**Background**
Small pharmaceutical, food and materials laboratories dry samples that spoil in hot air. They need a benchtop vacuum drying oven, to stand beside a vacuum pump that they already own. Runs often last overnight with nobody present.

**Goals**
- Chamber of at least 20 litres, with two shelves. Each takes a 230 x 200 mm tray, vessels 100 mm tall and 20 kg.
- Each loaded shelf draws out at least 100 mm and stops. The oven must not tip with both drawn.
- Samples dry at 50 to 150 °C on the shelves. The empty chamber is baked at 180 °C.
- Chamber walls reach 100 °C within 30 minutes.
- Pressure falls to 200 Pa within 10 minutes on a 2 l/s pump.
- Samples stay in view during a run, lit, over at least 200 x 200 mm.
- Air or nitrogen can be let in afterwards, and never builds up more than 50 mbar above atmosphere.
- If the temperature control fails, no wall passes 250 °C.

**Constraints**
- 1,000 ovens a year, at a factory cost of about 700 euros.
- Bench space 750 wide, 650 deep and 600 mm high, over everything that sticks out with the door shut.
- At most 55 kg, for two people to lift.
- 220 V mains through an IEC 60320 C14 inlet, at most 1.2 kW.
- Pump connection KF25 to ISO 2861; gas hose of 8 mm bore.
- The chamber is wiped out with alcohol, and the shelves come out without tools.
- IEC 61010-1 and 61010-2-010 apply.
- Flammable and corrosive vapours are excluded.

**Design reasoning**

**Ten kilonewtons on the door**

The atmosphere sets most of this design. Two shelves for 230 mm trays, with 100 mm of height above each, lead me to a chamber 280 wide, 300 high and 280 deep, or 23.4 litres. Sealed along a line of about 308 x 328, the door carries 308 x 328 x 0.1 N/mm² = 10 kN. Hinges and a latch that took such a load would be heavy, so the load must go straight into the chamber's rim.

The view asks for glass. A pane clamped rigidly in the door would have to meet the rim parallel within about a millimetre, or it would leak on one side and load the hinges on the other. I let the pane float instead. It hangs on four studs with 3 mm of travel each way, and four springs press it towards the chamber. Each spring is shortened by 7 mm at 5 N/mm, so the four give 140 N. That folds a thin silicone lip and lets pumping start; then the vacuum pulls the glass onto the gasket's thick nose. A ring of 8 x 5 bar, ground flat after welding, spreads the load at about 1.1 MPa over its width.

The pane is toughened glass, 330 x 375 x 12. Held on a line about 288 wide, it sees 0.32 x 0.1 x 288² / 12² = 18 MPa. I want less than 20, since it is heated, wiped and scratched; 10 mm would give 27. A 4 mm guard pane behind the 225 mm window keeps fingers off it.

The floating pane is also the relief valve. Gas pressure has to push it about 2 mm outward to clear the lip, against some 185 N on 0.1 m², so it lifts near 20 mbar.

**Thin walls, well propped**

A flat wall of 280 x 300 without stiffeners would need about 5.5 mm of stainless steel to stay at 85 MPa. That adds about 6 kg, which takes me past the 55 kg limit, and all of it has to be heated. I use 2.5 mm 304 and weld 20 x 3 angles outside, so that no bay spans much over 100 mm: 0.1 x 100² / (2 x 2.5²) = 80 MPa, against a proof strength of 118 at 250 °C. The angles are sawn from stock. Rounded corners of R20 wipe clean.

The hot chamber passes through the front frame with 7.5 mm of air all round, and its rim stands 12 mm proud. It rests on two thin legs with windows that lengthen the heat's path, and these stand on G10 runners. Rock wool 40 mm thick lags roof and sides. Floor and back, where legs and tubes pass, get three 10 mm layers of glass felt that closes round them.

**Heat without wires inside**

Heated shelves would warm samples faster, but they need live feedthroughs and cables in a chamber that is wiped with alcohol and emptied by hand. So the heaters are clamped outside, one on each of four walls, and heat reaches the aluminium shelves through rails and by radiation. The price is a shelf cooler than the wall.

Warming roughly 13 kg of stainless steel by 80 K takes 13 x 500 x 80 = 0.5 MJ, or 9 minutes at 1 kW before losses. I choose 1 kW, inside the 1.2 allowed. The four elements of 12.1 ohms are in series: 220 / 48.4 = 4.55 A. The control sensor and the bulb of a separate cut-out lie side by side on the left wall. In series, no wall heats unless that one does, and one broken element stops all four. The cut-out stays open until it is reset by hand, which is what an unattended oven needs.

**Controls beside the chamber**

A control band under the chamber would add about 120 mm to a cabinet that already stands 500 high, and break the 600 limit. A column 150 wide on the left costs only width. A partition keeps its electrical bay apart from the hot bay, and louvres cool both.

One three-way valve on the fascia connects the chamber to the pump, shuts it off, or lets gas in. With two separate valves, somebody could vent into a running pump. The suction path is 8 mm at its narrowest. A 6 x 1 tube has half that bore, and in viscous flow a sixteenth of the conductance, so I keep it for the gauge and the gas. A throttle valve at the rear is set once.

**Shelves that stop**

Each shelf is 2 mm 5052, 272 wide, with a front half of 254 that passes between fingers on the rails. Its shoulders meet the fingers after 120 mm. Its middle is then 22 mm behind the front frame, and the front feet stand at 20, so a centred load doesn't tip the oven. Upper flanges on the rails hold the rear lip down. Tilted 5°, the shelf lifts out over the fingers.

**Made a thousand times a year**

At this volume and price I avoid press tools for the sheet. Cabinet and door are mostly DC01 of 0.8 to 1.5 mm, cut, folded, welded and powder coated; stainless steel is kept for the chamber and the small parts that need it. Turret punching forms the louvres. One investment casting serves as all four hinge leaves. Few pieces are moulded: the PA6-GF30 handle over its steel spindle, the acetal valve lever, the controller's ABS housing and the silicone parts. Heaters, relay, cut-out, gauge, valves, fittings, switches, glass and feet are bought.

**Putting it together**

The cabinet is welded and coated, then gets its feet, bench brackets and runners. The chamber is welded, its rim ground, and it is leak-tested and passivated; heaters, insulation, lamps and wiring go on while every side is in reach. It slides in from behind and is screwed down from below. Rear ports, electrics and lines follow, then the finished fascia is pushed onto the lines. Gasket, shelves, door, left panel and rear cover come last.

**Against the brief**

- Volume: met, 23.4 litres against 20. Trays: met; the shelf is 254 wide at its narrow half and 240 deep, for 230 x 200. Vessels: met, with 116 mm under the upper shelf's front lip for their 100.
- 20 kg a shelf: to be tested. I expect a fully drawn shelf to droop about 8 mm.
- Draw: met, 120 mm where 100 is asked. Tipping: to be tested; a centred load clears the foot line by only 2 mm. About 60 N pressed down on the edge of the open door would lift the rear feet of an oven that merely stood there, and care alone won't prevent that. So two brackets of 3 mm steel, 105 mm in from the rear corners, screw the base to the bench. They hold whichever way the open door points, which feet set further forward would not. Somebody who leans on the edge with 250 N pulls them with (250 - 60) x 540 / 398 = 260 N, or 130 MPa if one bracket takes it all, and its S235 yields at 235. Two 5 mm wood screws must be packed with the oven, and aren't in the model yet; until they are in the bench, nobody may lean on the door.
- 50 to 150 °C on the shelves: to be tested. I estimate 175 with the walls at 200, so the display, which reads the wall, flatters the sample. The offset has to be measured, and set in the controller, before release.
- Bake at 180 °C: to be tested; the control goes to 200. Warm-up: to be tested.
- 200 Pa in 10 minutes: to be tested; I estimate about 4.
- View: met, 225 square for the 200 wanted. Light: to be tested; a lamp above the upper shelf leaves the lower one in its shade, so a second shines in between the shelves, at the price of one more sight glass and seal.
- 50 mbar: to be tested at full gas flow.
- 250 °C: to be tested. Set to 220, the cut-out should open with the wall near 225. Its scale reaches 250, where a careless setting would let the wall pass the limit, at about 255. So a brass ring is glued to its spindle with the scale at 220, and the ring's finger meets a tooth in the rear frame, which ends the setting there.
- Space: met, 676 x 590 x 500 over hinges, handle and hose barb, within 750 x 650 x 600.
- Mass: my sum of the pieces comes to about 50 kg, which the specification carries. That is under 55; to be weighed.
- Supply: met, about 1.04 kW of the 1.2 through a C14 inlet. Pump and gas connections: met, by a KF25 flange to ISO 2861 and a barb for 8 mm hose.
- Cleaning: met; shelves and gasket come out by hand, and nothing electrical is inside.
- IEC 61010: to be tested. The angles round the chamber's mouth rely on their welded corners, so a vacuum test comes first. The door has no interlock; only vacuum keeps a hand from opening it, so a hot, vented oven can be opened. That hazard stays open: either the risk assessment shows that a hot-surface mark by the handle is enough, or the latch needs a lock that holds while the walls are hot. The model has neither.
- Cost: not costed; parts and labour have to be priced against the 700 euros. The coated mild steel, stock angles, shared hinge casting and lack of press tools serve it.

design.py (build123d, millimetres) builds the pieces and their assembly, and ends with product, the parts list, where each made piece names the folder of its shop programs. Its other words: bodies: what moves as one, the first standing still; joins: how the copies of a body hold; joints: a tree, each at 0 in the pose drawn; after: joints that move first; holds_by: the pair that keeps a setting, or hand, or load; lifts_off: kept on by its weight, or free to be pulled out; flexible: thin and springy; stops: copies that meet at the end of a range; springs: their two ends; order: each copy with the way it comes from, and how far; show: about six seconds of the product at work; in_place: wound, tied or threaded where it sits; carries: the load of its use; yearly: how many are made in a year; spec: the ratings, loads, sizes and flows of such a product; tools: tool points with their payload; harnesses: wires and cables with their ends, holds and runs, cut to length. Part 1 of 5:

FILE: design.py
"""Benchtop vacuum drying oven: 23 litres, 200 C, 220 V, 1 kW."""
import math

from build123d import *


# ---- Standard sizes
SKIN, PLATE, BEND_R = 1, 1.5, 1  # the two steel sheets and their inner bend radius
RELIEF, CORNER_R, SLOT_TRAVEL = 1, 2, 2  # slit beside a bend; corners of small cut plates; slotted screw holes
CLEAR = {3: 3.4, 4: 4.5, 5: 5.5, 6: 6.6, 8: 9}  # clearance holes
PITCH = {3: 0.5, 4: 0.7, 5: 0.8, 6: 1, 8: 1.25, 10: 1.5}
PAN_HEAD = {2.9: (5.5, 2.4), 3: (5.6, 2.4), 4: (8, 3.1), 5: (9.5, 3.7), 6: (12, 4.6)}  # across, high
NUT = {3: (5.5, 2.4), 4: (7, 3.2), 6: (10, 3), 8: (13, 6.8), 10: (16, 5), 16: (19, 6), 20: (24, 5)}  # across flats, high
FLANGE_NUT = {4: (10, 4.6), 6: (14.2, 7.3), 8: (17.9, 8)}  # flange, high
CLINCH = {3: (4.2, 6.3, 1.5), 4: (5.4, 7.9, 2), 6: (8.7, 11, 4)}  # hole, body, high
CLINCH_SHANK, STUD_FLANGE_H, INSERT_D, INSERT_L = 0.9, 1, 4, 4
CLIP_STUD = (4, 8, 5.5, 0.7)  # ISO 13918 PT: thread, length, flange and its height
HEATER_STUD, EARTH_STUD = (4, 12, 12, STUD_FLANGE_H), (4, 10, 12, STUD_FLANGE_H)  # flanges wider than the standard's seat a spacer or ring
G14, G14_PITCH, G14_L, G14_CORE, G14_TAPPED = 13.157, 1.337, 9, 11.8, 13  # ISO 7-1 Rp1/4 in the ports, ISO 228 G1/4 on the gauge
R14_L = 11  # ISO 7-1 R1/4 on the fittings: a taper that seals in the thread, on PTFE tape; drawn at its gauge diameter
TAPER_OUT = R14_L - G14_L  # stays outside the port
GAUGE_SEAL = (5, 11, 2)  # bore, outside, thick; under the gauge's tip
BULKHEAD, BULKHEAD_PITCH, BULKHEAD_L, BULKHEAD_FLATS, BULKHEAD_HOLE = 20, 1.5, 14, 18, 20.4  # M20 x 1.5
PANEL_SHIM = (20.1, 28, 2)  # bore, outside, thick; keeps a panel nut off the thread's run-out
LOCK_WASHER, LOCK_TEETH = (4.3, 8, 0.5), 8  # DIN 6797 A
BREAK, LEAD_IN, DRILL_POINT, MILL_R = 0.5, 1, 140, 4  # chamfers on edges and on thread ends; carbide drill; cutter's run-out

# ---- Cabinet; its sheets are drawn from its lower left front corner
WIDTH, DEPTH, HEIGHT, ROOF_R = 660, 400, 480, 4  # ROOF_R: the blend from the roof into each side
STRIP, POST, SEAM = 21, 9, 0.5  # what shows of shell, base and front frame round the left panel
FLANGE, LIP = 24, 10
REAR_Y = DEPTH - SKIN  # outer face of the rear frame
LIP_END = REAR_Y - FLANGE - 2 * RELIEF
FOOT_D, FOOT_TIP_D, FOOT_H, FOOT_TIP_R = 40, 33.6, 20, 2.4
FOOT_STUD, FOOT_STUD_L, FOOT_PLATE_D, FOOT_PLATE_T = 8, 23, 38, 2  # the rubber is bonded to the stud's plate
FOOT_X, FOOT_Y = (40, WIDTH - 40), (FOOT_D / 2, DEPTH - 37)  # the front pair stands at the base's edge, against the open door's weight
FEET, FOOT_NOTCH = [(x, y) for x in FOOT_X for y in FOOT_Y], (24, 16)  # the notch clears a foot's nut in the front frame's flange
BRACKET_W, BRACKET_T, BRACKET_TOP, BRACKET_FOOT, BRACKET_GAP = 50, 3, 40, 30, 1  # they screw the oven to the bench; the gap leaves its weight on the feet
BRACKET_X, BRACKET_Y, BENCH_HOLE_Y = (105, WIDTH - 105), REAR_Y - FLANGE / 2, 18
BRACKET_SCREWS = [(x + dx, BRACKET_Y) for x in BRACKET_X for dx in (-15, 15)]
PANEL_WRAP, TONGUE_W, TONGUE_TUCK = 20, 22, 6
PANEL_SCREWS = [(12, HEIGHT / 2 + z) for z in (-180, 0, 180)]
HATCH_W, HATCH_H, HATCH_R, COVER_W, COVER_H, COVER_T = 430, 448, 5, 466, 466, 0.8  # rear opening and its cover
LOUVRE_L, LOUVRE_W, LOUVRE_H, LOUVRE_PITCH = 60, 10, 4, 20
PARTITION_FLANGE, HAT_TOP, HAT_BRIM = 16, 30, 12
BASE_RAIL_H, ACCESS_SLOT = 15, (32, 14)
PAD_W, PAD_L, PAD_T = 26, 200, 3
INTAKE_AT, INTAKE_SLOT, INTAKE_PITCH, INTAKE_SLOTS = (65, 135), (60, 3), 8, 18  # cool air for the electrical bay

# ---- Control fascia; heights are above the cabinet's underside
COLUMN_W, FASCIA_D, FASCIA_R, FASCIA_INSET = 150, 46, 18, 2
COLUMN_X = 83  # middle of the fascia's flat
FASCIA_RETURN, BAY_MOUTH_W, BAY_MOUTH_H = 16, 114, 430
FASCIA_SCREWS = [(x, HEIGHT / 2 + z) for x in (9, COLUMN_W - 9) for z in (-200, 40, 200)]
OVERLAY_W, OVERLAY_H, OVERLAY_R, OVERLAY_Z, FILM = 117, 240, 8, 183, 0.5
GAUGE_AT, VALVE_AT, LAMP_SWITCH_AT = (COLUMN_X, 418), (COLUMN_X - 35, 353.5), (COLUMN_X + 35, 353.5)
CONTROLLER_AT, POWER_AT = (COLUMN_X, 213), (COLUMN_X, 111)
GAUGE_D, GAUGE_FLANGE, GAUGE_FLANGE_T, GAUGE_PCD, GAUGE_BEZEL, GAUGE_PROUD = 60, 86, 1.5, 74, 63, 8
DIAL_D, DIAL_Z, DIAL_SWEEP, GAUGE_WINDOW_Z, GAUGE_SEAM_Z = 54, 2.5, 260, 5.5, 3
DIAL_TICKS = [(24, 51, 2, 0.3), (24, 11, 4, 0.6), (17, 31, 1.5, 0.3), (17, 7, 2.5, 0.5)]  # the outer and the inner scale: radius, count, long, wide
GAUGE_HOLE, GAUGE_BACK, GAUGE_NECK, DIAL_SEAT = 62, 20, 10, 57
GAUGE_SCREWS = [(GAUGE_PCD / 2 * math.cos(math.radians(a)), GAUGE_PCD / 2 * math.sin(math.radians(a))) for a in (90, 210, 330)]
POWER_L, POWER_W, POWER_RIM, POWER_CUT, POWER_TILT = 32, 25, 2.2, (30.2, 22.2), 8
POWER_BACK, POWER_TABS = 17, [(x, y) for x in (0, 10) for y in (-5.5, 5.5)]
ROUND_BEZEL, ROUND_HOLE, ROUND_RIM, ROUND_BALL, ROUND_TILT = 23, 20, 2, 15, 10
ROUND_BACK, ROUND_TABS = 14, [(0, -5.5), (0, 0), (0, 5.5)]
TAB_W, TAB_T, TAB_L = 6.3, 0.8, 8  # push-on tabs
VALVE_RING_D, VALVE_RING_BORE, VALVE_RING_T, VALVE_NECK, VALVE_NECK_H = 28, 16.5, 2.5, 16, 11
VALVE_BODY, VALVE_L, VALVE_BACK, VALVE_BALL, VALVE_BORE = 24, 44, 22, 15, 8
STEM_D, STEM_FLAT, STEM_TOP = 8, 6, 20
LEVER_NOSE, LEVER_SHOULDER, LEVER_TAIL, LEVER_W, LEVER_TAIL_W, LEVER_TIP_W = 20, 13, 31, 17, 12, 3
LEVER_CORNER_R, LEVER_EDGE_R = 2.5, 1.5
LEVER_SLOPE, LEVER_HUB_D, LEVER_Z = 5, 13, (12, 20, 28)  # heights of the hub's foot, the blade's back and its front
LEVER_WALL, LEVER_CORE_R, LEVER_PLAY = 2.5, 1.5, 0.2
LEVER_SCREW, LEVER_SCREW_Z, LEVER_BOSS = (3, 6), 16, (10.5, 9.5)  # a set screw on the stem's flat, and its boss under the tail
LEVER_NUT_Y, LEVER_POCKET = -7, (5.8, 2.7)  # the screw's nut lies in a pocket

# ---- Controller, IEC 61554 96 x 96; z runs out of the fascia
BEZEL, BEZEL_H, BEZEL_CUT, FACE, FACE_Z, MOULD_WALL, DRAFT = 96, 6, 92, 86, 5, 2, 1
READOUTS = {"actual": ((0, 24), 50.3, 19), "set": ((5, 4.5), 40.2, 16)}  # middle, wide, high
READOUT_H, BEZEL_R, BEZEL_CREST, FACE_R, FACE_PLAY = 8, 1.5, 93, 1, 0.4  # the frame slopes in from its crest to the face
READOUT_PLAY, READOUT_GAP = 1.25, 0.5  # round each readout: in the bezel, where both share one window, and in the film that covers its edge
ROOT_R = 0.6  # inside corners
LEDS, LED_D = [(-15.5 + 10 * k, -10.5) for k in range(5)], 2
KEYS, KEY_W, KEY_H, KEY_R, KEY_PROUD = [(x, -31) for x in (-29, 0, 14.5, 29)], 12, 9, 1, 1.2
KEY_SKIRT, KEY_WALL, KEY_WEB, KEY_NUB, KEY_SWITCH_H, KEY_GAP = 1.1, 0.6, 0.5, 5, 5, 0.25
BOARD, BOARD_R, BOARD_T, BOARD_HOLE, PILLAR_L = 84, 3, 1.6, 3.2, 11
LINK_Y, LINK_PINS, LINK_PITCH, LINK_SOCKET_H, LINK_PIN, LINK_PIN_L = -19, 15, 2.54, 8.5, 0.64, 6  # header between the boards
BOARD_HOLES, BOSS_D = [(x, y) for x in (-37, 37) for y in (-18, 34)], 8
DISPLAY_BOARD_Z = FACE_Z - READOUT_H - BOARD_T
MAIN_BOARD_Z = DISPLAY_BOARD_Z - PILLAR_L
CASE, CASE_R, CASE_LEDGE, CASE_HUMP, CASE_BACK = 91, 4, 23.5, 52, 37  # the sockets stand on a ledge at each side
SOCKETS = {"mains": ((33.5, 8), 12.5, 15), "relay": ((-33.5, 8), 9, 11), "probe": ((-33.5, -31), 9, 15)}  # middle and window
BUZZER_AT, SOUND_HOLE = (14, -32), 8
CASE_VENT, CASE_VENTS = (7, 2.5), [(x, 6 * k) for x in (-17.5, 17.5) for k in range(-6, 7) if abs(k) > 2 and math.dist((x, 6 * k), BUZZER_AT) > SOUND_HOLE]
STRAP_W, STRAP_L, STRAP_T, STRAP_SCREWS, STRAP_BOSS, STRAP_PILOT = 20, 114, 2.5, [(0, -34), (0, 34)], (6, 7), 2.4
JACK_SCREWS, JACK_L = [(0, -50), (0, 50)], 40  # their tips bear on the fascia's back, beside the bezel's rim
CABLE_ARM_W, CABLE_ARM_AT, CABLE_ARM_END, CABLE_ARM_TIE = 16, (-15.5, -12), -95, -87  # takes the pull off the signal plugs

# ---- Door; door and chamber are drawn about their common axis, with y from the front frame
DOOR_W, DOOR_H, DOOR_FRONT, DOOR_BACK = 498, 476, -62, -30
AXIS_X, AXIS_Z = WIDTH - DOOR_W / 2, DOOR_H / 2
WINDOW, WINDOW_R = 225, 20
GUARD_W, GUARD_H, GUARD_T, PACKING = 245, 283, 4, 1.5  # guard pane and its rubber
CLIP_L, CLIP_T, CLIP_R, CLIP_LAP, CLIP_FOOT, CLIP_STUD_X, CLIP_STUD_Z, CLIP_SQUEEZE = 200, 0.8, 3.5, 11, 22, 143, 55, 0.5
GLASS_W, GLASS_H, GLASS_T, GLASS_Y = 330, 375, 12, -20  # y of the sealing face; 11 of bare glass lie all round the gasket's lip, which folds out by 2.5
GLASS_PAD, GLASS_LAP, GRIP = 2, 12, 0.2  # GRIP: by which rubber is drawn into what it holds
GLASS_SEAT = (GLASS_H + 1) / 2  # the pane stands in the lower pad, and has room to grow in the upper
CARRIER_L, CARRIER_T, CARRIER_LEG, CARRIER_LIP, CARRIER_EAR, CARRIER_EAR_H, CARRIER_EAR_R = 400, 2.5, 17, 12, 62, 31, 4
ADJUSTER_X, ADJUSTER_Z, FLOAT = 187, 170, 3  # the glass floats by FLOAT each way
ADJUSTERS = [(x, z) for z in (ADJUSTER_Z, -ADJUSTER_Z) for x in (-ADJUSTER_X, ADJUSTER_X)]
CARRIER_BACK = GLASS_Y + GLASS_PAD + CARRIER_T
CARRIER_FRONT = GLASS_Y - GLASS_T - GLASS_PAD - CARRIER_T
DOOR_RAIL_Y, DOOR_RAIL_L = CARRIER_FRONT - FLOAT, 450
ADJUSTER_D, ADJUSTER_FOOT, ADJUSTER_COLLAR, ADJUSTER_L, ADJUSTER_THREAD, ADJUSTER_RELIEF = 6, 7, 3.5, 36, 10.5, (4.6, 2)
SPRING_D, SPRING_WIRE, SPRING_COILS, SPRING_FREE = 10, 1.2, 6, 25  # 5 N/mm, 35 N each when latched
SPRING_FITTED = CARRIER_BACK - CARRIER_T - DOOR_RAIL_Y - ADJUSTER_COLLAR

# ---- Hinges on the right side
KNUCKLE_D, HINGE_H, LEAF_T, LEAF_REACH, PIN_D, THRUST_T = 16, 50, 4, 39, 8, 1.6
HINGE_ANGLE_L, HINGE_ANGLE_LEG = 114, 28
HINGE_X, HINGE_Y = WIDTH + KNUCKLE_D / 2, DOOR_BACK / 2
HINGE_Z = (PLATE + SKIN + BEND_R + HINGE_ANGLE_L / 2, HEIGHT - 2 * SKIN - BEND_R - HINGE_ANGLE_L / 2)
HINGE_SCREW_Y, SCREW_PAIR = 30, (-15, 15)
PIN_PRESS, PIN_PLAY, LEAF_R = 0.04, 0.1, 5
DOOR_SWING, STOP_RIB, STOP_RIB_Y = 180, (20, 14), 24
BACKING_L, BACKING_W, BACKING_T = 46, 18, 5
DOOR_RAIL_X = DOOR_W / 2 - PLATE - BACKING_T - DOOR_RAIL_L / 2  # each rail butts on a hinge's nut plate

# ---- Handle and latch; z runs out of the door
LATCH_X = WIDTH - DOOR_W + 25
ROSE_D, ROSE_H, ROSE_STEP_D, ROSE_TOP = 32, 7, 30, 13
HUB_D, HUB_Z = 28, ROSE_TOP + 0.5
HANDLE_W, HANDLE_T, HANDLE_UP, HANDLE_DOWN, HANDLE_FRONT, HANDLE_BOW_R = 29, 14, 20, 139, 56, 780
HANDLE_CROWN, HANDLE_EDGE_R, HANDLE_END_R, HUB_ROOT = 3, 3.5, 1.5, 28.8
TOE_W, TOE_T, TOE_R, TOE_Z = 12, 4.5, 2, 9  # the return at the grip's lower end
HANDLE_WALL, HANDLE_RIB, HANDLE_POCKETS = 3, 1.8, 4
SPINDLE_D, SPINDLE_PLAY, SPINDLE_SHANK, SPINDLE_THREAD, SPINDLE_END = 12, 0.08, 34, 10, 57
SPINDLE_HEAD, SPINDLE_WAIST, SPINDLE_GROOVE, SPINDLE_TOP = 22, 19, (24, 30), 50
HEAD_FLATS_L, SPINDLE_FLATS, SPINDLE_FLATS_L = 9, 8, 18
BUSH_L, BUSH_TAIL, STOP_PIN_D, STOP_PIN_L, STOP_PIN_Z, STOP_NOTCH = 26, 17.8, 4, 16, -22.5, 6.5
LATCH_WASHER, WAVE_WASHER, LATCH_SHIM = (13, 24, 2.5), (12.2, 18, 0.2), (12.1, 18, 1)  # bore, outside, thick
WAVE_ROOM, WAVES = 0.8, 3  # the wave washer is 1.4 high when free, and presses with 25 N in this room
E_CLIP, E_CLIP_GROOVE = (10, 20, 1.2), 1.25  # DIN 6799
WAVE_Z = -BUSH_L - LATCH_WASHER[2] - WAVE_ROOM
E_CLIP_Z = WAVE_Z - LATCH_SHIM[2] - E_CLIP[2]
CAM_T, CAM_W, CAM_REACH, CAM_BOSS, CAM_Y, LATCH_TURN = 4, 20, 45, 24, -17, 90
KEEPER_T, KEEPER_W, KEEPER_EDGE, KEEPER_RISER, KEEPER_SCREW_Z = 3, 32, -30, -53, -84
KEEPER_STRIP_L, KEEPER_STRIP_Z = 160, (KEEPER_EDGE - CAM_REACH) / 2  # its middle lies behind the cam's pull
DOUBLER_W, DOUBLER_L, DOUBLER_T = 44, 120, 3
RAMP_KNEE, RAMP_L, RAMP_FROM, RAMP_TO, RAMP_ANGLE, CAM_PLAY = 12, 19, 14, 39, 20, 0.2  # along the cam

# ---- Chamber
CHAMBER_W, CHAMBER_H, CHAMBER_D, CHAMBER_R, WALL, RIM_Y = 280, 300, 280, 20, 2.5, -12
LINER_W, LINER_H, LINER_R = CHAMBER_W + 2 * WALL, CHAMBER_H + 2 * WALL, CHAMBER_R + WALL
BACK_Y = RIM_Y + CHAMBER_D + WALL  # outer face of the back wall
RIM_W, RIM_T, RIM_R, RIM_STOCK = 8, 5, 1.5, 0.3  # round-edged bar that carries the gasket, and what is ground off its face
LINER_Y = RIM_Y - RIM_STOCK + RIM_T
SHELF_W, SHELF_D, SHELF_T, SHELF_LIP, SHELF_LIP_R, SHELF_Y, SHELF_Z = 272, 240, 2, 14, 8, 22, (-107, 23)
SHELF_RAIL_W, SHELF_RAIL_TOP, SHELF_RAIL_L, SHELF_RAIL_T, SHELF_PLAY = 22, 11, 235, 2, 1  # their webs stand flush with the gasket's opening
SHELF_RAIL_Y, SHELF_RAIL_TOP_Y = SHELF_Y + 2 * SHELF_T, 130  # where the lower and the upper flange begin
SHELF_STOP_W, SHELF_STOP_H, SHELF_STOP_Y = 11, 7, 17  # a finger bent in from each rail's web, and its rear face
SHELF_OUT, SHELF_TILT = SHELF_D / 2, 5  # a shelf stops with its middle behind the front feet; tilted up, it passes over the fingers
SHELF_FRONT_W = SHELF_W - 2 * (SHELF_STOP_W - SHELF_RAIL_T)  # passes between the fingers
GASKET_IN, GASKET_CUFF = 2, 14  # the inner leg lines the mouth as far as this y
GASKET_FEATHER, GASKET_BARB, GASKET_BARB_L = 0.5, 1, 120  # the inner leg tapers away from the shelves; the outer hooks behind each side of the rim
GASKET_OUT, GASKET_HEEL, GASKET_BODY, GASKET_NOSE, GASKET_NOSE_R, MOUTH_GAP = 11.5, -2, -16, GLASS_Y - 1.2, 3, 7.5
SEAL_LIP_ROOT, SEAL_LIP_TIP, SEAL_LIP_FLARE, SEAL_LIP_Y = 2.4, 1.2, 2.5, GASKET_NOSE - 1  # seals under the springs alone, so that pumping can start

# ---- Stiffeners, heaters, insulation and ports
ANGLE, ANGLE_T, MOUTH_Y, WALL_ANGLE_X, WALL_ANGLE_L, BACK_ANGLE_X, BACK_ANGLE_L = 20, 3, 31, 50, 237, 45, 300
LEG_T, LEG_X, LEG_Y, LEG_L, LEG_FOOT, LEG_BOLT_X, LEG_BOLTS = 2, 116, 150, 210, 30, 133, (-85, 85)
LEG_H = AXIS_Z - LINER_H / 2 - PLATE - BASE_RAIL_H - PAD_T
LEG_WINDOW = (70, 40)  # lengthens the way of the heat
HEATER_D, HEATER_PITCH, HEATER_FRONT, HEATER_TURN, HEATER_END, HEATER_BEAD = 6.5, 42, 61, 256, 330, 4
HAIRPINS, HEATER_X = (-2 * HEATER_PITCH, 0, 2 * HEATER_PITCH), 2.5 * HEATER_PITCH  # six legs cover a wall from corner to corner
CLAMP_W, CLAMP_L, CLAMP_T, CLAMP_Y, CLAMP_STUDS = 54, 184, 0.5, 158, (-52, 52)
HEATER_STUDS = [(x, CLAMP_Y + y) for x in HAIRPINS for y in CLAMP_STUDS]
HEATER_SPACER = (4.2, 8, 5)  # bore, outside, long
CLAMP_Z = STUD_FLANGE_H + HEATER_SPACER[2]  # the nuts spring the clamp 0.5 over the element, and come tight on the spacers
POCKET_D, POCKET_WALL, POCKET_L, POCKET_END, POCKET_Z = 5.5, 1, 250, 330, 9.5  # bore 3.5, as DIN 43772 has for sensors of 3
POCKETS = {name: (-(LINER_W + POCKET_D) / 2, s * POCKET_Z) for name, s in (("probe", -1), ("cut-out", 1))}  # side by side on the left wall, inside the middle hairpin
SLAB_T, SLAB_Y, TIE_WIRE, TIE_Y = 40, SKIN, 1.2, (25, 220)  # plain rock wool slabs lag the roof and the sides
FELT_T, FELT_LAYERS, FELT_SLIT = 10, 3, 0.2  # glass felt lags the faces that something passes through: it hugs legs and tubes, and doesn't crumble
PACK_T = FELT_LAYERS * FELT_T
CORE_W, CORE_H = LINER_W + 2 * ANGLE, LINER_H + 2 * ANGLE  # over the stiffeners
SLAB_END = BACK_Y + ANGLE
JACKET_W, JACKET_H, JACKET_Z = CORE_W + 2 * SLAB_T, CORE_H + SLAB_T + PACK_T, (SLAB_T - PACK_T) / 2
STUB_D, STUB_L, STUB_SPIGOT, STUB_BORE, STUB_CORE_L = 20, 55, 14, 8.5, 18
STUBS = {"pump": (-100, 30), "gauge": (-100, 76)}  # the upper shelf's rear lip, 6 before the pump stub, breaks the jet of venting air
LAMPS_AT, LAMP_PORT_D, LAMP_PORT_L, LAMP_SPIGOT, LAMP_BORE = [(0, 95), (0, -15)], 42, 26, 30, 20  # one lamp above each shelf
SIGHT_D, SIGHT_T, SIGHT_SEAT, SIGHT_GAP, SIGHT_WASHER_T = 32, 5, 6, 0.2, 1
SIGHT_RING, SIGHT_CORD, SIGHT_GROOVE = 24, 2.5, (3.4, 1.7)  # the groove: wide, deep
SLEEVE_Z = SIGHT_SEAT + SIGHT_GAP + SIGHT_T + SIGHT_WASHER_T
SLEEVE_THREAD, SLEEVE_PITCH, SLEEVE_NOSE, SLEEVE_L, SLEEVE_BORE = 36, 1.5, 3, 54, 26
SLEEVE_SHOULDER, SLEEVE_RELIEF, SLEEVE_COLLAR, SLEEVE_FLATS = LAMP_PORT_L - SLEEVE_Z, (33.7, 3), (40, 4), (34, 12)  # each across, long
LAMP_PORT_TAPPED, LAMP_PORT_CORE_L, SLEEVE_TAPPED = 12.5, 16, 18
HOLDER_D, HOLDER_PITCH, HOLDER_THREAD, HOLDER_HEAD, E14, BULB_D, BULB_L = 28, 2, 14, 12, 13.9, 22, 49
HOLDER_TABS = [(-6, 0), (6, 0)]
PROBE_D, PROBE_L, PROBE_UP, PROBE_POT, PROBE_NUT = 3, 190, 16, 6, (10, 7)  # the nut: across flats, and each way from the pocket's end
TERMINAL_Z, TERMINAL_PILLARS, TERMINAL_PLATE, BLOCK_SCREWS = -80, (-56, 56), (128, 40), (-6, 6)
TERMINAL_T, PLATE_TAIL, FEED_CLIP_AT = 4, (24, 68), (52, -44)
EARTH_POST_AT, EARTH_POST_D, EARTH_POST_L, EARTH_POST_THREAD = (20, -130), 10, ANGLE + PACK_T + 6, (4, 9)  # its shoulder stands clear of the felt
PILLAR_ROWS = (TERMINAL_Z, 0, 110)  # under the plate, and under two pairs of clips
PILLAR_SEATS = [(x, z) for z in PILLAR_ROWS for x in TERMINAL_PILLARS]
PILLAR_HOLES = sorted({(TERMINAL_PILLARS[1] - BACK_ANGLE_X, s * z) for z in PILLAR_ROWS for s in (-1, 1)})  # a stiffener fits either side
P_CLIP_D, P_CLIP_W, P_CLIP_T, P_CLIP_LINER, P_CLIP_SCREW, P_CLIP_END = 6, 12, 0.8, 1.5, 11.5, 17.5
P_CLIP_AXIS = P_CLIP_D / 2 + P_CLIP_LINER + P_CLIP_T
HEATER_ENDS = [(a * x, b * z) for x, z in ((HEATER_X, (LINER_H + HEATER_D) / 2), ((LINER_W + HEATER_D) / 2, HEATER_X)) for a in (-1, 1) for b in (-1, 1)]
FELT_HOLES = [(STUB_D, STUBS.values()), (LAMP_PORT_D, LAMPS_AT), (HEATER_D, HEATER_ENDS), (POCKET_D, POCKETS.values()), (NUT[4][0], PILLAR_SEATS),
              (EARTH_POST_D, [EARTH_POST_AT])]
BLOCK_L, BLOCK_W, BLOCK_H, BLOCK_POLES, BLOCK_SEAT = 38, 22, 18, (-12, 0, 12), 7.5

# ---- Lines and rear fittings
MAIN_TUBE, SMALL_TUBE, TUBE_WALL, TUBE_BEND = 10, 6, 1, 2.5  # bend radius in diameters
PASS_PLAY = 6  # of a line in the partition
ELBOW, FITTING_AF, SOCKET_L, CONNECTOR_SEAT = 16, 17, 14, 12  # ELBOW: its axes to shoulder and tube end
GAUGE_SOCKET, GAUGE_CONNECTOR_SEAT = 10, 26
GAUGE_CONNECTOR_Z = GAUGE_SOCKET - GAUGE_BACK - GAUGE_NECK - G14_L - GAUGE_SEAL[2]  # it seats on the ring, clear of the gauge's shoulder
LINE_Y = BACK_Y + STUB_L + TAPER_OUT + ELBOW
VALVE_REACH = VALVE_L / 2 + TAPER_OUT  # from the ball to the shoulder of each of its three fittings
PUMP_PORT_AT, VENT_AT, VENT_DROP_Y = (VALVE_AT[0], 180), (VALVE_AT[0], 235), 300
PUMP_DROP_Y, PUMP_SPLAY = 260, 30  # the pump line falls in a bow round the other two; the offset takes up the cabinet's scatter, and lets it leave its sockets
KF_D, KF_RECESS, KF_RECESS_H, KF_RIM, KF_TAPER, KF_NECK, KF_OUT = 40, 26.2, 2.5, 3, 15, 28, 20  # ISO 2861 KF25
VENT_HEAD_H = 10
VENT_L, VENT_AF, VENT_BALL, VENT_STEM, VENT_H, VENT_T = 42, 20, 11.2, 5, 27, 24

# ---- Electrical bay; places on the partition are y and z
INLET_AT, INLET_CUT, INLET_BACK = (75, 55), (27.5, 32), 24  # IEC 60320 C14
INLET_PINS = [(-7, 3), (7, 3), (0, 7)]
SINK_AT, SINK_W, SINK_L, SINK_H, SINK_PLATE, SINK_FIN, SINK_FINS, SINK_FOOT = (200, 190), 50, 80, 27, 5, 2, 6, (12, 3)
SINK_SCREWS = [(-31, -30), (31, 30)]
RELAY_L, RELAY_W, RELAY_H, RELAY_BASE, RELAY_SCREWS, RELAY_SEAT, RELAY_LUG = 60, 45, 23, 3, (-23.8, 23.8), 14, 15
RELAY_TERMINALS = [(x, y) for x in (-24.3, 24.3) for y in (-12.7, 12.7)]
STRIP_AT, STRIP_POLES, STRIP_SCREWS, STRIP_L, STRIP_W, STRIP_SEAT, STRIP_ENTRY = (100, 140), (-10, 0, 10), (-5, 5), 29, 19, 7.4, 3.9
CUTOUT_AT, CUTOUT_W, CUTOUT_H, CUTOUT_BACK = (95, AXIS_Z + POCKET_Z), 44, 36, 30  # on the rear frame, where it is set and reset from outside
CUTOUT_SCREWS, CUTOUT_TAPPED, CUTOUT_TABS = [(-14, 0), (14, 0)], 6, [(-8, -22), (8, -22)]
CUTOUT_SPINDLE, CUTOUT_HOLE, CUTOUT_SWEEP, CUTOUT_PROUD = 6, 16, 270, 5
CUTOUT_LIMIT = CUTOUT_SWEEP * (220 - 50) / (250 - 50)  # where the setting reaches 220 C
CUTOUT_TOOTH = (4, 4.5, 8.5)  # left standing in the spindle's hole: its width, and its two ends above the axis
LIMIT_STOP = (8, 1.5, 6.5, 0.2, 2.7)  # ring's outside, finger's width and reach, and both faces above the cut-out
RESET_AT, RESET_D, RESET_HOLE, RESET_TRAVEL = (0, 12), 4, 5.4, 2
CAPILLARY_D, CAPILLARY_R, CAPILLARY_Y, CAPILLARY_LOOP, CAPILLARY_RISE = 1.5, 10, 372, (180, 220), 80
PHIAL_L, PHIAL_Y = 180, 265  # the cut-out's bulb, and its rear end
GROMMETS, GROMMET_HOLE, GROMMET_BORE, GROMMET_RIM = [(360, 100), (CAPILLARY_Y, 222), (CAPILLARY_Y, CUTOUT_AT[1])], 16, 11, 1.5
EARTH_AT, BONDING_AT, FASCIA_EARTH_AT = (INLET_AT[0], 300), (100, 230), (COLUMN_X, 50)
TIES = {"front": (45, 70), "middle": (150, 70), "rear": (290, 70), "riser": (75, 205), "lamp": (35, 305), "signal": (120, 260), "probe": (250, 260), "limit": (345, 130)}
UPRIGHT_TIES, TIE_SLOT, TIE_BRIDGE = ("riser", "lamp", "limit"), (6, 2.5), 4

COVER_SCREWS = [(AXIS_X + s * (HATCH_W / 2 + 10), AXIS_Z + z) for s in (-1, 1) for z in (-190, 0, 190)]
COVER_LOUVRES = [(x, z + k * LOUVRE_PITCH) for x in (-135, -45, 45, 135) for z in (-175, 175) for k in (-1, 0, 1)]
BAY_LOUVRES = [(COLUMN_X, z + k * LOUVRE_PITCH) for z in (135, 315) for k in (-1, 0, 1)]

X, Y, Z = (1, 0, 0), (0, 1, 0), (0, 0, 1)
LEFT, FRONT, DOWN = (-1, 0, 0), (0, -1, 0), (0, 0, -1)
CUT, MIDDLE = Mode.SUBTRACT, [(0, 0)]


# ======== Features. Across x a place is (y, z), across y (x, z), across z (x, y).

def prism(sketch, axis, start, end, mode=Mode.ADD):
    plane = {X: Plane.YZ.offset(start), Y: Plane.XZ.offset(-start), Z: Plane.XY.offset(start)}[axis]
    extrude(plane * sketch, amount=end - start, dir=axis, mode=mode)


def rounds(axis, start, end, d, places=MIDDLE, mode=Mode.ADD):
    with BuildSketch() as sketch:
        with Locations(*places):
            Circle(d / 2)
    prism(sketch.sketch, axis, start, end, mode)


def holes(axis, start, end, d, places=MIDDLE):
    rounds(axis, start, end, d, places, CUT)


def pads(axis, start, end, w, h, r=0, places=MIDDLE, mode=Mode.ADD):
    with BuildSketch() as sketch:
        with Locations(*places):
            RectangleRounded(w, h, r) if r else Rectangle(w, h)
    prism(sketch.sketch, axis, start, end, mode)


def windows(axis, start, end, w, h, r=0, places=MIDDLE):
    pads(axis, start, end, w, h, r, places, CUT)


def drafted(start, end, w, h=None, r=0, places=MIDDLE, mode=Mode.ADD, angle=DRAFT):
    """A moulded pad, or without h a boss, that narrows from start to end along z."""
    with BuildPart(mode=Mode.PRIVATE) as pad:
        for z, inset in ((start, 0), (end, abs(end - start) * math.tan(math.radians(angle)))):
            with BuildSketch(Plane.XY.offset(z)):
                RectangleRounded(w - 2 * inset, h - 2 * inset, r - inset) if h else Circle(w / 2 - inset)
        loft(ruled=True)
    add([Pos(place) * pad.part for place in places], mode=mode)


def block(xs, ys, zs, mode=Mode.ADD):
    with Locations((min(xs), min(ys), min(zs))):
        Box(*(abs(b - a) for a, b in (xs, ys, zs)), align=Align.MIN, mode=mode)


def hexagon(axis, start, end, flats, places=MIDDLE):
    with BuildSketch() as sketch:
        with Locations(*places):
            RegularPolygon(flats / 2, 6, major_radius=False)
    prism(sketch.sketch, axis, start, end)


def flats(start, end, across):
    """Two spanner flats, square to x."""
    windows(Z, start, end, across, 2 * across, places=[(-across, 0), (across, 0)])


def end_flats(end, length, across):
    """Two flats on a shaft's end, which run out in the cutter's radius."""
    windows(Y, -across, across, 2 * across, 2 * (length + MILL_R), MILL_R, [(-1.5 * across, end), (1.5 * across, end)])


def chamfers(size, *rims):
    """Each rim is the (diameter, z) of an edge round the z axis."""
    chamfer([edge for edge in edges().filter_by(GeomType.CIRCLE) for d, z in rims
             if math.isclose(2 * edge.radius, d) and edge.arc_center == Vector(0, 0, z)], size)


def groove(start, end, root, outside):
    with BuildSketch() as ring:
        Circle(outside / 2)
        Circle(root / 2, mode=CUT)
    prism(ring.sketch, Z, start, end, CUT)


def turned(*profile, mode=Mode.ADD):
    """Revolves a profile of (diameter, z) about z."""
    with BuildSketch(Plane.XZ) as sketch:
        Polygon(*[(d / 2, z) for d, z in profile], align=None)
    revolve(sketch.sketch.faces(), Axis.Z, mode=mode)


def fold(axis, start, end, t, *corners, r=BEND_R):
    """Bent sheet. The corners lie on one face, with the metal on their left; a third value is that bend's own inner radius."""
    face = [Vector(c[:2]) for c in corners]
    ways = [(b - a).normalized() for a, b in zip(face, face[1:])]
    lefts = [Vector(-w.Y, w.X) for w in ways]
    other = [p + (a + b) * (t / (1 + a.dot(b))) for p, a, b in zip(face, lefts[:1] + lefts, lefts + lefts[-1:])]
    with BuildSketch() as section:
        Polygon(*face, *other[::-1], align=None)
        for k in range(1, len(face) - 1):
            radius = corners[k][2] if len(corners[k]) > 2 else r
            inner, outer = (other[k], face[k]) if ways[k - 1].cross(ways[k]).Z > 0 else (face[k], other[k])
            fillet(section.vertices().sort_by_distance(inner)[0], radius)
            fillet(section.vertices().sort_by_distance(outer)[0], radius + t)
    prism(section.sketch, axis, start, end)


def round_corners():
    """Of a piece just folded, whose shortest edges cross the sheet at its four corners."""
    fillet(edges().filter_by(GeomType.LINE).sort_by(SortBy.LENGTH)[:4], CORNER_R)


def hat(length, height):
    """A top-hat rail along y, with its brims on z = 0."""
    inner, brim, under = HAT_TOP / 2 - PLATE, HAT_TOP / 2 + HAT_BRIM, height - PLATE
    fold(Y, -length / 2, length / 2, PLATE, (-brim, 0), (-inner, 0), (-inner, under), (inner, under), (inner, 0), (brim, 0))


def louvres(y, t, places):
    """Hoods, open downward, on a sheet whose outer face at y looks to the rear."""
    with BuildPart() as hood:
        with BuildSketch(Plane.YZ):
            Polygon((0, -LOUVRE_W / 2), (LOUVRE_H, -LOUVRE_W / 2), (0, LOUVRE_W / 2), align=None)
        extrude(amount=LOUVRE_L / 2, both=True)
        with BuildSketch():
            Trapezoid(LOUVRE_L, LOUVRE_H, 45, align=(Align.CENTER, Align.MIN))
        extrude(amount=LOUVRE_W, both=True, mode=Mode.INTERSECT)
    for level, mode in ((y, Mode.ADD), (y - t, CUT)):
        with Locations(*[(x, level, z) for x, z in places]):
            add(hood.part, mode=mode)


def tie_bridges(start, end, places):
    """Pairs of slots for cable ties, in a sheet that lies across x."""
    with BuildSketch() as slots:
        with Locations(*places):
            with GridLocations(0, TIE_BRIDGE + TIE_SLOT[1], 1, 2):
                SlotOverall(*TIE_SLOT)
    prism(slots.sketch, X, start, end, CUT)


def tube(d, corners):
    """Tube through the corners, drawn from its first end."""
    points = [Vector(c) - Vector(corners[0]) for c in corners]
    with BuildLine() as path:
        FilletPolyline(*points, radius=TUBE_BEND * d) if len(points) > 2 else Line(*points)
    with BuildSketch(Plane((0, 0, 0), z_dir=points[1])) as ring:
        Circle(d / 2)
        Circle(d / 2 - TUBE_WALL, mode=CUT)
    sweep(ring.sketch.faces(), path.wire())


def facing(point, way, x_way=None):
    """A place whose z points that way."""
    return Plane(point, x_dir=x_way or (Y if way[0] else X), z_dir=way).location


def shifted(places, by):
    return [(u + by[0], v + by[1]) for u, v in places]


# ======== Cabinet

def stop_lip(t, edge, way):
    """Ends the lip beside the left panel short of both frames, where the strip runs out flat."""
    root = edge + way * (t + BEND_R + RELIEF)
    for end, lip, flat in ((0, POST + RELIEF, POST), (DEPTH, LIP_END, LIP_END + RELIEF)):
        block((0, LIP), (end, lip), (edge, root), CUT)
        block((0, t), (end, flat), (edge, root))


def bulkhead_holes(start, end, places):
    """Two flats keep the fitting from turning."""
    with BuildSketch() as sketch:
        with Locations(*places):
            Circle(BULKHEAD_HOLE / 2)
            with GridLocations(BULKHEAD_FLATS + BULKHEAD_HOLE, 0, 2, 1):
                Rectangle(BULKHEAD, BULKHEAD, mode=CUT)
    prism(sketch.sketch, Y, start, end, CUT)


HINGE_HOLES = [(HINGE_Y + HINGE_SCREW_Y, z + dz) for z in HINGE_Z for dz in SCREW_PAIR]
BASE_RAIL_L = WIDTH - COLUMN_W - 2 * SKIN - PLATE  # welded in between the partition and the base's right upstand
BASE_RAIL_X = COLUMN_W + SKIN + BASE_RAIL_L / 2
FRAME_EDGE = SKIN + BEND_R + SEAM  # from a flange's outer face to where the next flange may start


def make_base():
    right, notch = WIDTH - SKIN, HINGE_ANGLE_LEG + 2 * SKIN
    root = right - PLATE - BEND_R - RELIEF
    with BuildPart() as base:
        fold(Y, 0, DEPTH, PLATE, (LIP, STRIP), (0, STRIP), (0, 0), (right, 0), (right, STRIP - SEAM))
        stop_lip(PLATE, STRIP, -1)
        block((root, right), (0, notch + RELIEF), (0, STRIP), CUT)  # the upstand starts behind the hinge angle
        block((root, right), (0, notch), (0, PLATE))
        holes(Z, 0, PLATE, CLEAR[FOOT_STUD], FEET)
        holes(Z, 0, PLATE, CLEAR[4], BRACKET_SCREWS)
        with BuildSketch():  # the legs' screws go in through these
            with Locations(*[(AXIS_X + s * LEG_BOLT_X, LEG_Y + y) for s in (-1, 1) for y in LEG_BOLTS]):
                SlotOverall(*ACCESS_SLOT)
        extrude(amount=PLATE, mode=CUT)
        with BuildSketch():
            with Locations(INTAKE_AT):
                with GridLocations(0, INTAKE_PITCH, 1, INTAKE_SLOTS):
                    SlotOverall(*INTAKE_SLOT)
        extrude(amount=PLATE, mode=CUT)
    return base.part


def make_base_rail():
    with BuildPart() as rail:
        hat(BASE_RAIL_L, BASE_RAIL_H)
        block((-HAT_TOP, HAT_TOP), (BASE_RAIL_L / 2, BASE_RAIL_L / 2 - 2 * BEND_R), (0, PLATE + BEND_R + RELIEF), CUT)  # clears the bend at the base's upstand
        with BuildSketch(Plane.XY.offset(BASE_RAIL_H)):  # slots, to set how far the rim stands out
            with Locations(*[(0, AXIS_X + s * LEG_BOLT_X - BASE_RAIL_X) for s in (-1, 1)]):
                SlotCenterToCenter(SLOT_TRAVEL, CLEAR[6] + 1)
        extrude(amount=-PLATE, mode=CUT)
    return rail.part


def make_bench_bracket():
    """Screwed up under the base's rear edge; drawn from that edge."""
    low = BRACKET_GAP - FOOT_H
    with BuildPart() as bracket:
        fold(X, -BRACKET_W / 2, BRACKET_W / 2, BRACKET_T, (-BRACKET_TOP, -BRACKET_T), (-BRACKET_T, -BRACKET_T), (-BRACKET_T, low), (BRACKET_FOOT, low), r=BRACKET_T)
        round_corners()
        holes(Z, -BRACKET_T, 0, CLEAR[4], shifted(BRACKET_SCREWS[:2], (-BRACKET_X[0], -DEPTH)))
        holes(Z, low, low + BRACKET_T, CLEAR[5], [(0, BENCH_HOLE_Y)])
    return bracket.part


def make_shell():
    with BuildPart() as shell:
        fold(Y, 0, DEPTH, SKIN, (WIDTH, 0), (WIDTH, HEIGHT, ROOF_R - SKIN), (0, HEIGHT, ROOF_R - SKIN), (0, HEIGHT - STRIP), (LIP, HEIGHT - STRIP))
        stop_lip(SKIN, HEIGHT - STRIP, 1)
        holes(X, WIDTH - SKIN, WIDTH, CLEAR[6], HINGE_HOLES)
    return shell.part


def make_front_frame():
    top, right = HEIGHT - SKIN, WIDTH - SKIN
    with BuildPart() as frame:
        fold(X, ROOF_R, WIDTH - ROOF_R, SKIN, (FLANGE, top), (0, top), (0, PLATE), (FLANGE, PLATE))
        fold(Z, STRIP, HEIGHT - STRIP, SKIN, (0, POST), (0, 0), (right, 0), (right, FLANGE))
        windows(Y, 0, SKIN, LINER_W + 2 * MOUTH_GAP, LINER_H + 2 * MOUTH_GAP, LINER_R + MOUTH_GAP, [(AXIS_X, AXIS_Z)])
        windows(Y, 0, SKIN, BAY_MOUTH_W, BAY_MOUTH_H, LIP, [(COLUMN_W / 2, HEIGHT / 2)])
        windows(Z, PLATE, PLATE + SKIN, FOOT_NOTCH[0], 2 * FOOT_NOTCH[1], CORNER_R, [(x, FLANGE) for x in FOOT_X])
        holes(Y, 0, SKIN, CLEAR[5], FASCIA_SCREWS)
        holes(Y, 0, SKIN, CLEAR[6], [(LATCH_X, AXIS_Z + KEEPER_SCREW_Z + z) for z in SCREW_PAIR])
        holes(X, right - SKIN, right, CLEAR[6], HINGE_HOLES)
    return frame.part


def make_rear_frame():
    top, right, edge, inner = HEIGHT - SKIN, WIDTH - SKIN, REAR_Y - FLANGE, REAR_Y - SKIN
    with BuildPart() as frame:
        fold(X, ROOF_R, WIDTH - ROOF_R, SKIN, (edge, PLATE), (REAR_Y, PLATE), (REAR_Y, top), (edge, top))
        fold(Z, STRIP + SEAM, HEIGHT - STRIP - SEAM, SKIN, (right, edge), (right, REAR_Y), (SKIN, REAR_Y), (SKIN, edge))
        windows(Y, inner, REAR_Y, HATCH_W, HATCH_H, HATCH_R, [(AXIS_X, AXIS_Z)])
        windows(Y, inner, REAR_Y, *INLET_CUT, 1, [INLET_AT])
        bulkhead_holes(inner, REAR_Y, [PUMP_PORT_AT, VENT_AT])
        holes(Y, inner, REAR_Y, CLINCH[4][0], COVER_SCREWS + PANEL_SCREWS)
        for d, places in ((CLEAR[4], CUTOUT_SCREWS), (CUTOUT_HOLE, MIDDLE), (RESET_HOLE, [RESET_AT])):
            holes(Y, inner, REAR_Y, d, shifted(places, CUTOUT_AT))
        wide, low, high = CUTOUT_TOOTH
        block((CUTOUT_AT[0] - wide / 2, CUTOUT_AT[0] + wide / 2), (inner, REAR_Y), (CUTOUT_AT[1] + low, CUTOUT_AT[1] + high))
        holes(Z, PLATE, PLATE + SKIN, CLINCH[4][0], BRACKET_SCREWS)
        louvres(REAR_Y, SKIN, BAY_LOUVRES)
    return frame.part


def make_partition():
    web, edge, back, top = COLUMN_W, COLUMN_W + PARTITION_FLANGE, REAR_Y - SKIN, HEIGHT - SKIN
    with BuildPart() as partition:
        fold(Z, PLATE + FRAME_EDGE, top - FRAME_EDGE, SKIN, (edge, back), (web, back), (web, SKIN), (edge, SKIN))
        fold(Y, FLANGE + RELIEF, LIP_END, SKIN, (edge, top), (web, top), (web, PLATE + SKIN), (web + SKIN - PARTITION_FLANGE, PLATE + SKIN))
        for name, d in (("pump", MAIN_TUBE), ("gauge", SMALL_TUBE)):
            holes(X, web, web + SKIN, d + PASS_PLAY, [(LINE_Y, AXIS_Z + STUBS[name][1])])
        holes(X, web, web + SKIN, GROMMET_HOLE, GROMMETS)
        holes(X, web, web + SKIN, CLINCH[4][0], [(SINK_AT[0] - u, SINK_AT[1] + v) for u, v in SINK_SCREWS])
        holes(X, web, web + SKIN, CLINCH[3][0], [(STRIP_AT[0] - u, STRIP_AT[1]) for u in STRIP_SCREWS])
        tie_bridges(web, web + SKIN, [Location(at, 90 * (name in UPRIGHT_TIES)) for name, at in TIES.items()])
    return partition.part


def make_left_panel():
    low, high, lip_end = STRIP + SEAM, HEIGHT - STRIP - SEAM, LIP_END - LIP
    with BuildPart() as panel:
        fold(Y, POST + SEAM, lip_end, SKIN, (LIP, high), (0, high), (0, low), (LIP, low))
        block((0, SKIN), (lip_end, lip_end + RELIEF), (low + FRAME_EDGE, high - FRAME_EDGE))
        fold(Z, low, high, SKIN, (PANEL_WRAP, DEPTH), (0, DEPTH), (0, lip_end + RELIEF))
        holes(Y, REAR_Y, DEPTH, CLEAR[5], PANEL_SCREWS)
    return panel.part


def make_panel_tongue():
    with BuildPart() as tongue:
        pads(Z, 0, SKIN, TONGUE_W, HEIGHT - 2 * (STRIP + LIP), LIP / 2)
    return tongue.part


def make_rear_cover():
    with BuildPart() as cover:
        pads(Y, 0, COVER_T, COVER_W, COVER_H, HATCH_R)
        holes(Y, 0, COVER_T, CLEAR[4], shifted(COVER_SCREWS, (-AXIS_X, -AXIS_Z)))
        louvres(COVER_T, COVER_T, COVER_LOUVRES)
    return cover.part


def make_limit_stop():
    """A ring on the cut-out's spindle, drawn with its finger against the rear frame's tooth."""
    d, finger, reach, low, high = LIMIT_STOP
    side = CUTOUT_TOOTH[0] / 2
    with BuildPart() as stop:
        rounds(Z, low, high, d)
        block((side, side + finger), (0, reach), (low, high))
        holes(Z, low, high, CUTOUT_SPINDLE)
    return stop.part


def make_hinge_angle():
    """Takes a hinge's screws in the front frame's corner; its end is welded to the frame's top or bottom flange."""
    with BuildPart() as angle:
        fold(Z, -HINGE_ANGLE_L / 2, HINGE_ANGLE_L / 2, BACKING_T, (-HINGE_ANGLE_LEG, 0), (0, 0), (0, HINGE_ANGLE_LEG), r=BACKING_T)
        holes(X, -BACKING_T, 0, 5, [(HINGE_Y + HINGE_SCREW_Y - SKIN, z) for z in SCREW_PAIR])  # tapped M5
    return angle.part


def make_nut_plate():
    with BuildPart() as plate:
        pads(Z, 0, BACKING_T, BACKING_W, BACKING_L, CORNER_R)
        holes(Z, 0, BACKING_T, 5, [(0, y) for y in SCREW_PAIR])  # tapped M5
    return plate.part


def make_keeper_strip():
    """Takes the keeper's screws, and spreads the latch's pull along the front frame."""
    with BuildPart() as strip:
        pads(Z, 0, BACKING_T, BACKING_W, KEEPER_STRIP_L, CORNER_R, [(0, KEEPER_STRIP_Z - KEEPER_SCREW_Z)])
        holes(Z, 0, BACKING_T, 5, [(0, y) for y in SCREW_PAIR])  # tapped M5
    return strip.part


# ======== Fascia

def make_fascia():
    skin = (Y, -FASCIA_D, SKIN - FASCIA_D)
    with BuildPart() as fascia:
        fold(Z, FASCIA_INSET, HEIGHT - FASCIA_INSET, SKIN, (FASCIA_RETURN, 0), (0, 0), (0, -FASCIA_D, FASCIA_R - SKIN),
             (COLUMN_W, -FASCIA_D), (COLUMN_W, 0), (COLUMN_W - FASCIA_RETURN, 0))
        holes(*skin, GAUGE_HOLE, [GAUGE_AT])
        holes(*skin, CLINCH[3][0], shifted(GAUGE_SCREWS, GAUGE_AT))
        holes(*skin, VALVE_RING_BORE, [VALVE_AT])
        holes(*skin, ROUND_HOLE, [LAMP_SWITCH_AT])
        windows(*skin, BEZEL_CUT, BEZEL_CUT, places=[CONTROLLER_AT])
        windows(*skin, *POWER_CUT, places=[POWER_AT])
        holes(Y, -SKIN, 0, CLINCH[4][0], FASCIA_SCREWS)
    return fascia.part


def make_fascia_cap():
    with BuildPart() as cap:
        with BuildSketch() as outline:
            with Locations((COLUMN_W / 2, -FASCIA_D / 2)):
                Rectangle(COLUMN_W - 2 * SKIN, FASCIA_D - 2 * SKIN)
            fillet(outline.vertices().sort_by_distance((0, -FASCIA_D, 0))[1:], BEND_R)
            fillet(outline.vertices().sort_by_distance((0, -FASCIA_D, 0))[0], FASCIA_R - SKIN)
        extrude(amount=SKIN)
    return cap.part


def make_overlay():
    with BuildPart() as overlay:
        pads(Z, 0, FILM, OVERLAY_W, OVERLAY_H, OVERLAY_R)
        windows(Z, 0, FILM, BEZEL + 1, BEZEL + 1, 1, [(0, CONTROLLER_AT[1] - OVERLAY_Z)])
        windows(Z, 0, FILM, POWER_L + 2.5, POWER_W + 2.5, 1, [(0, POWER_AT[1] - OVERLAY_Z)])
    return overlay.part


def make_valve_ring():
    with BuildPart() as ring:
        rounds(Z, 0, VALVE_RING_T, VALVE_RING_D)
        holes(Z, 0, VALVE_RING_T, VALVE_RING_BORE)
        chamfers(LEAD_IN, (VALVE_RING_D, VALVE_RING_T))
    return ring.part


def stem_section(d):
    with BuildSketch() as section:
        Circle(d / 2)
        Rectangle(d, STEM_FLAT + d - STEM_D, mode=Mode.INTERSECT)
    return section.sketch


def lever_outline():
    side = [(LEVER_TAIL_W / 2, -LEVER_TAIL), (LEVER_W / 2, 0), (LEVER_TAIL_W / 2, LEVER_SHOULDER), (LEVER_TIP_W / 2, LEVER_NOSE)]
    return [*side, *[(-x, y) for x, y in side[::-1]]]

def lever_moulding():
    (foot, back, front), (boss_w, reach) = LEVER_Z, LEVER_BOSS
    boss, pocket = [(0, -reach / 2)], [(0, LEVER_NUT_Y + LEVER_POCKET[1] / 2)]
    with BuildPart() as cores:  # pockets in the back
        with BuildSketch(Plane.XY.offset(back)) as hollow:
            Polygon(*lever_outline(), align=None)
            offset(amount=-LEVER_WALL)
            split(bisect_by=Plane.XZ.offset(2 * LEVER_WALL - LEVER_NOSE))
            fillet(hollow.vertices(), LEVER_CORE_R)
        extrude(amount=front - back - LEVER_WALL, dir=Z)
        draft(cores.faces().filter_by(Axis.Z, reverse=True), Plane.XY.offset(back), LEVER_SLOPE)
        drafted(back, front, LEVER_HUB_D, mode=CUT, angle=-DRAFT)
        drafted(back, front, 2 * LEVER_W, reach, LEVER_CORE_R, boss, CUT, -DRAFT)
        drafted(STEM_TOP, front - LEVER_WALL, STEM_D - SEAM, STEM_FLAT - SEAM, LEVER_CORNER_R)
        drafted(back, front - LEVER_WALL, *LEVER_POCKET, 2 * ROOT_R, pocket)
        fillet(cores.edges().filter_by_position(Axis.Z, back + SEAM, front), ROOT_R)
    with BuildPart() as lever:
        with BuildSketch(Plane.XY.offset(back)) as blade:
            Polygon(*lever_outline(), align=None)
            fillet(blade.vertices(), LEVER_CORNER_R)
        extrude(amount=front - back, taper=LEVER_SLOPE)
        fillet(lever.faces().sort_by(Axis.Z)[-1].edges(), LEVER_EDGE_R)
        add(cores.part, mode=CUT)
        drafted(back, foot, LEVER_HUB_D)
        drafted(back, foot, boss_w, reach, LEVER_CORE_R, boss)
        prism(stem_section(STEM_D + LEVER_PLAY), Z, foot, STEM_TOP, CUT)
        chamfer(lever.faces().sort_by(Axis.Z)[0].inner_wires()[0].edges(), BREAK)
        windows(Z, foot, back, *LEVER_POCKET, places=pocket)
    return lever.part


def make_valve_lever():
    with BuildPart() as lever:
        add(lever_moulding())
        holes(Y, -LEVER_BOSS[1], 0, CLEAR[3], [(0, LEVER_SCREW_Z)])
    return lever.part


# ======== Controller

def face_openings(start, end, play):
    for middle, w, h in READOUTS.values():
        windows(Z, start, end, w + 2 * play, h + 2 * play, READOUT_GAP, [middle])
    holes(Z, start, end, LED_D + FACE_PLAY, LEDS)
    windows(Z, start, end, KEY_W + SEAM, KEY_H + SEAM, KEY_R + SEAM / 2, KEYS)


def make_controller_bezel():
    under, seat = FACE_Z - MOULD_WALL, FACE_Z - READOUT_H
    with BuildPart() as bezel:
        drafted(0, BEZEL_H, BEZEL, BEZEL, BEZEL_R)
        chamfer(bezel.faces().sort_by(Axis.Z)[-1].edges(), LEAD_IN)
        for z, side in ((BEZEL_H, BEZEL_CREST), (FACE_Z, FACE + SEAM)):
            with BuildSketch(Plane.XY.offset(z)):
                RectangleRounded(side, side, FACE_R)
        loft(ruled=True, mode=CUT)
        drafted(0, under, BEZEL_CUT, BEZEL_CUT, FACE_R, mode=CUT)
        drafted(under, seat, BOSS_D, places=BOARD_HOLES)
        drafted(seat, under, INSERT_D, places=BOARD_HOLES, mode=CUT, angle=0.6 * DRAFT)
        fillet(bezel.edges().filter_by_position(Axis.Z, under, under), ROOT_R)
        face_openings(under, FACE_Z, READOUT_PLAY)
    return bezel.part


def make_controller_face():
    with BuildPart() as film:
        pads(Z, 0, FILM, FACE, FACE, FACE_R)
        face_openings(0, FILM, READOUT_GAP)
    return film.part


def make_key():
    """A rubber cap on a thin web over its switch; its skirt is shut in between bezel and board."""
    skirt, w, h = READOUT_H - MOULD_WALL, KEY_W + 2 * KEY_SKIRT, KEY_H + 2 * KEY_SKIRT
    with BuildPart() as key:
        pads(Z, 0, skirt, w, h, KEY_R + KEY_SKIRT)
        pads(Z, skirt, READOUT_H + KEY_PROUD, KEY_W, KEY_H, KEY_R)
        fillet(key.faces().sort_by(Axis.Z)[-1].edges(), BREAK)
        windows(Z, 0, skirt - KEY_WEB, w - 2 * KEY_WALL, h - 2 * KEY_WALL, KEY_R + KEY_SKIRT - KEY_WALL)
        rounds(Z, KEY_SWITCH_H + KEY_GAP, skirt, KEY_NUB)
    return key.part


def case_body(inset):
    """The case's outer shape, or the room so far inside it."""
    rim, side, r = FACE_Z - MOULD_WALL - SEAM, CASE - 2 * inset, CASE_R - inset
    with BuildPart() as body:
        drafted(rim, inset - CASE_BACK, CASE_HUMP - 2 * inset, 2 * CASE, r)
        pads(Z, inset - CASE_LEDGE, rim, 2 * CASE, 2 * CASE)
        drafted(rim, inset - CASE_BACK, side, side, r, mode=Mode.INTERSECT)
        fillet(body.faces().sort_by(Axis.Z)[0].edges().filter_by(Axis.Y), r - 1)
        back, ledges, _ = body.faces().filter_by(Axis.Z).group_by(Axis.Z)
        fillet(back.edges().filter_by(Axis.X) + ledges.edges(), 2 * ROOT_R)
    return body.part
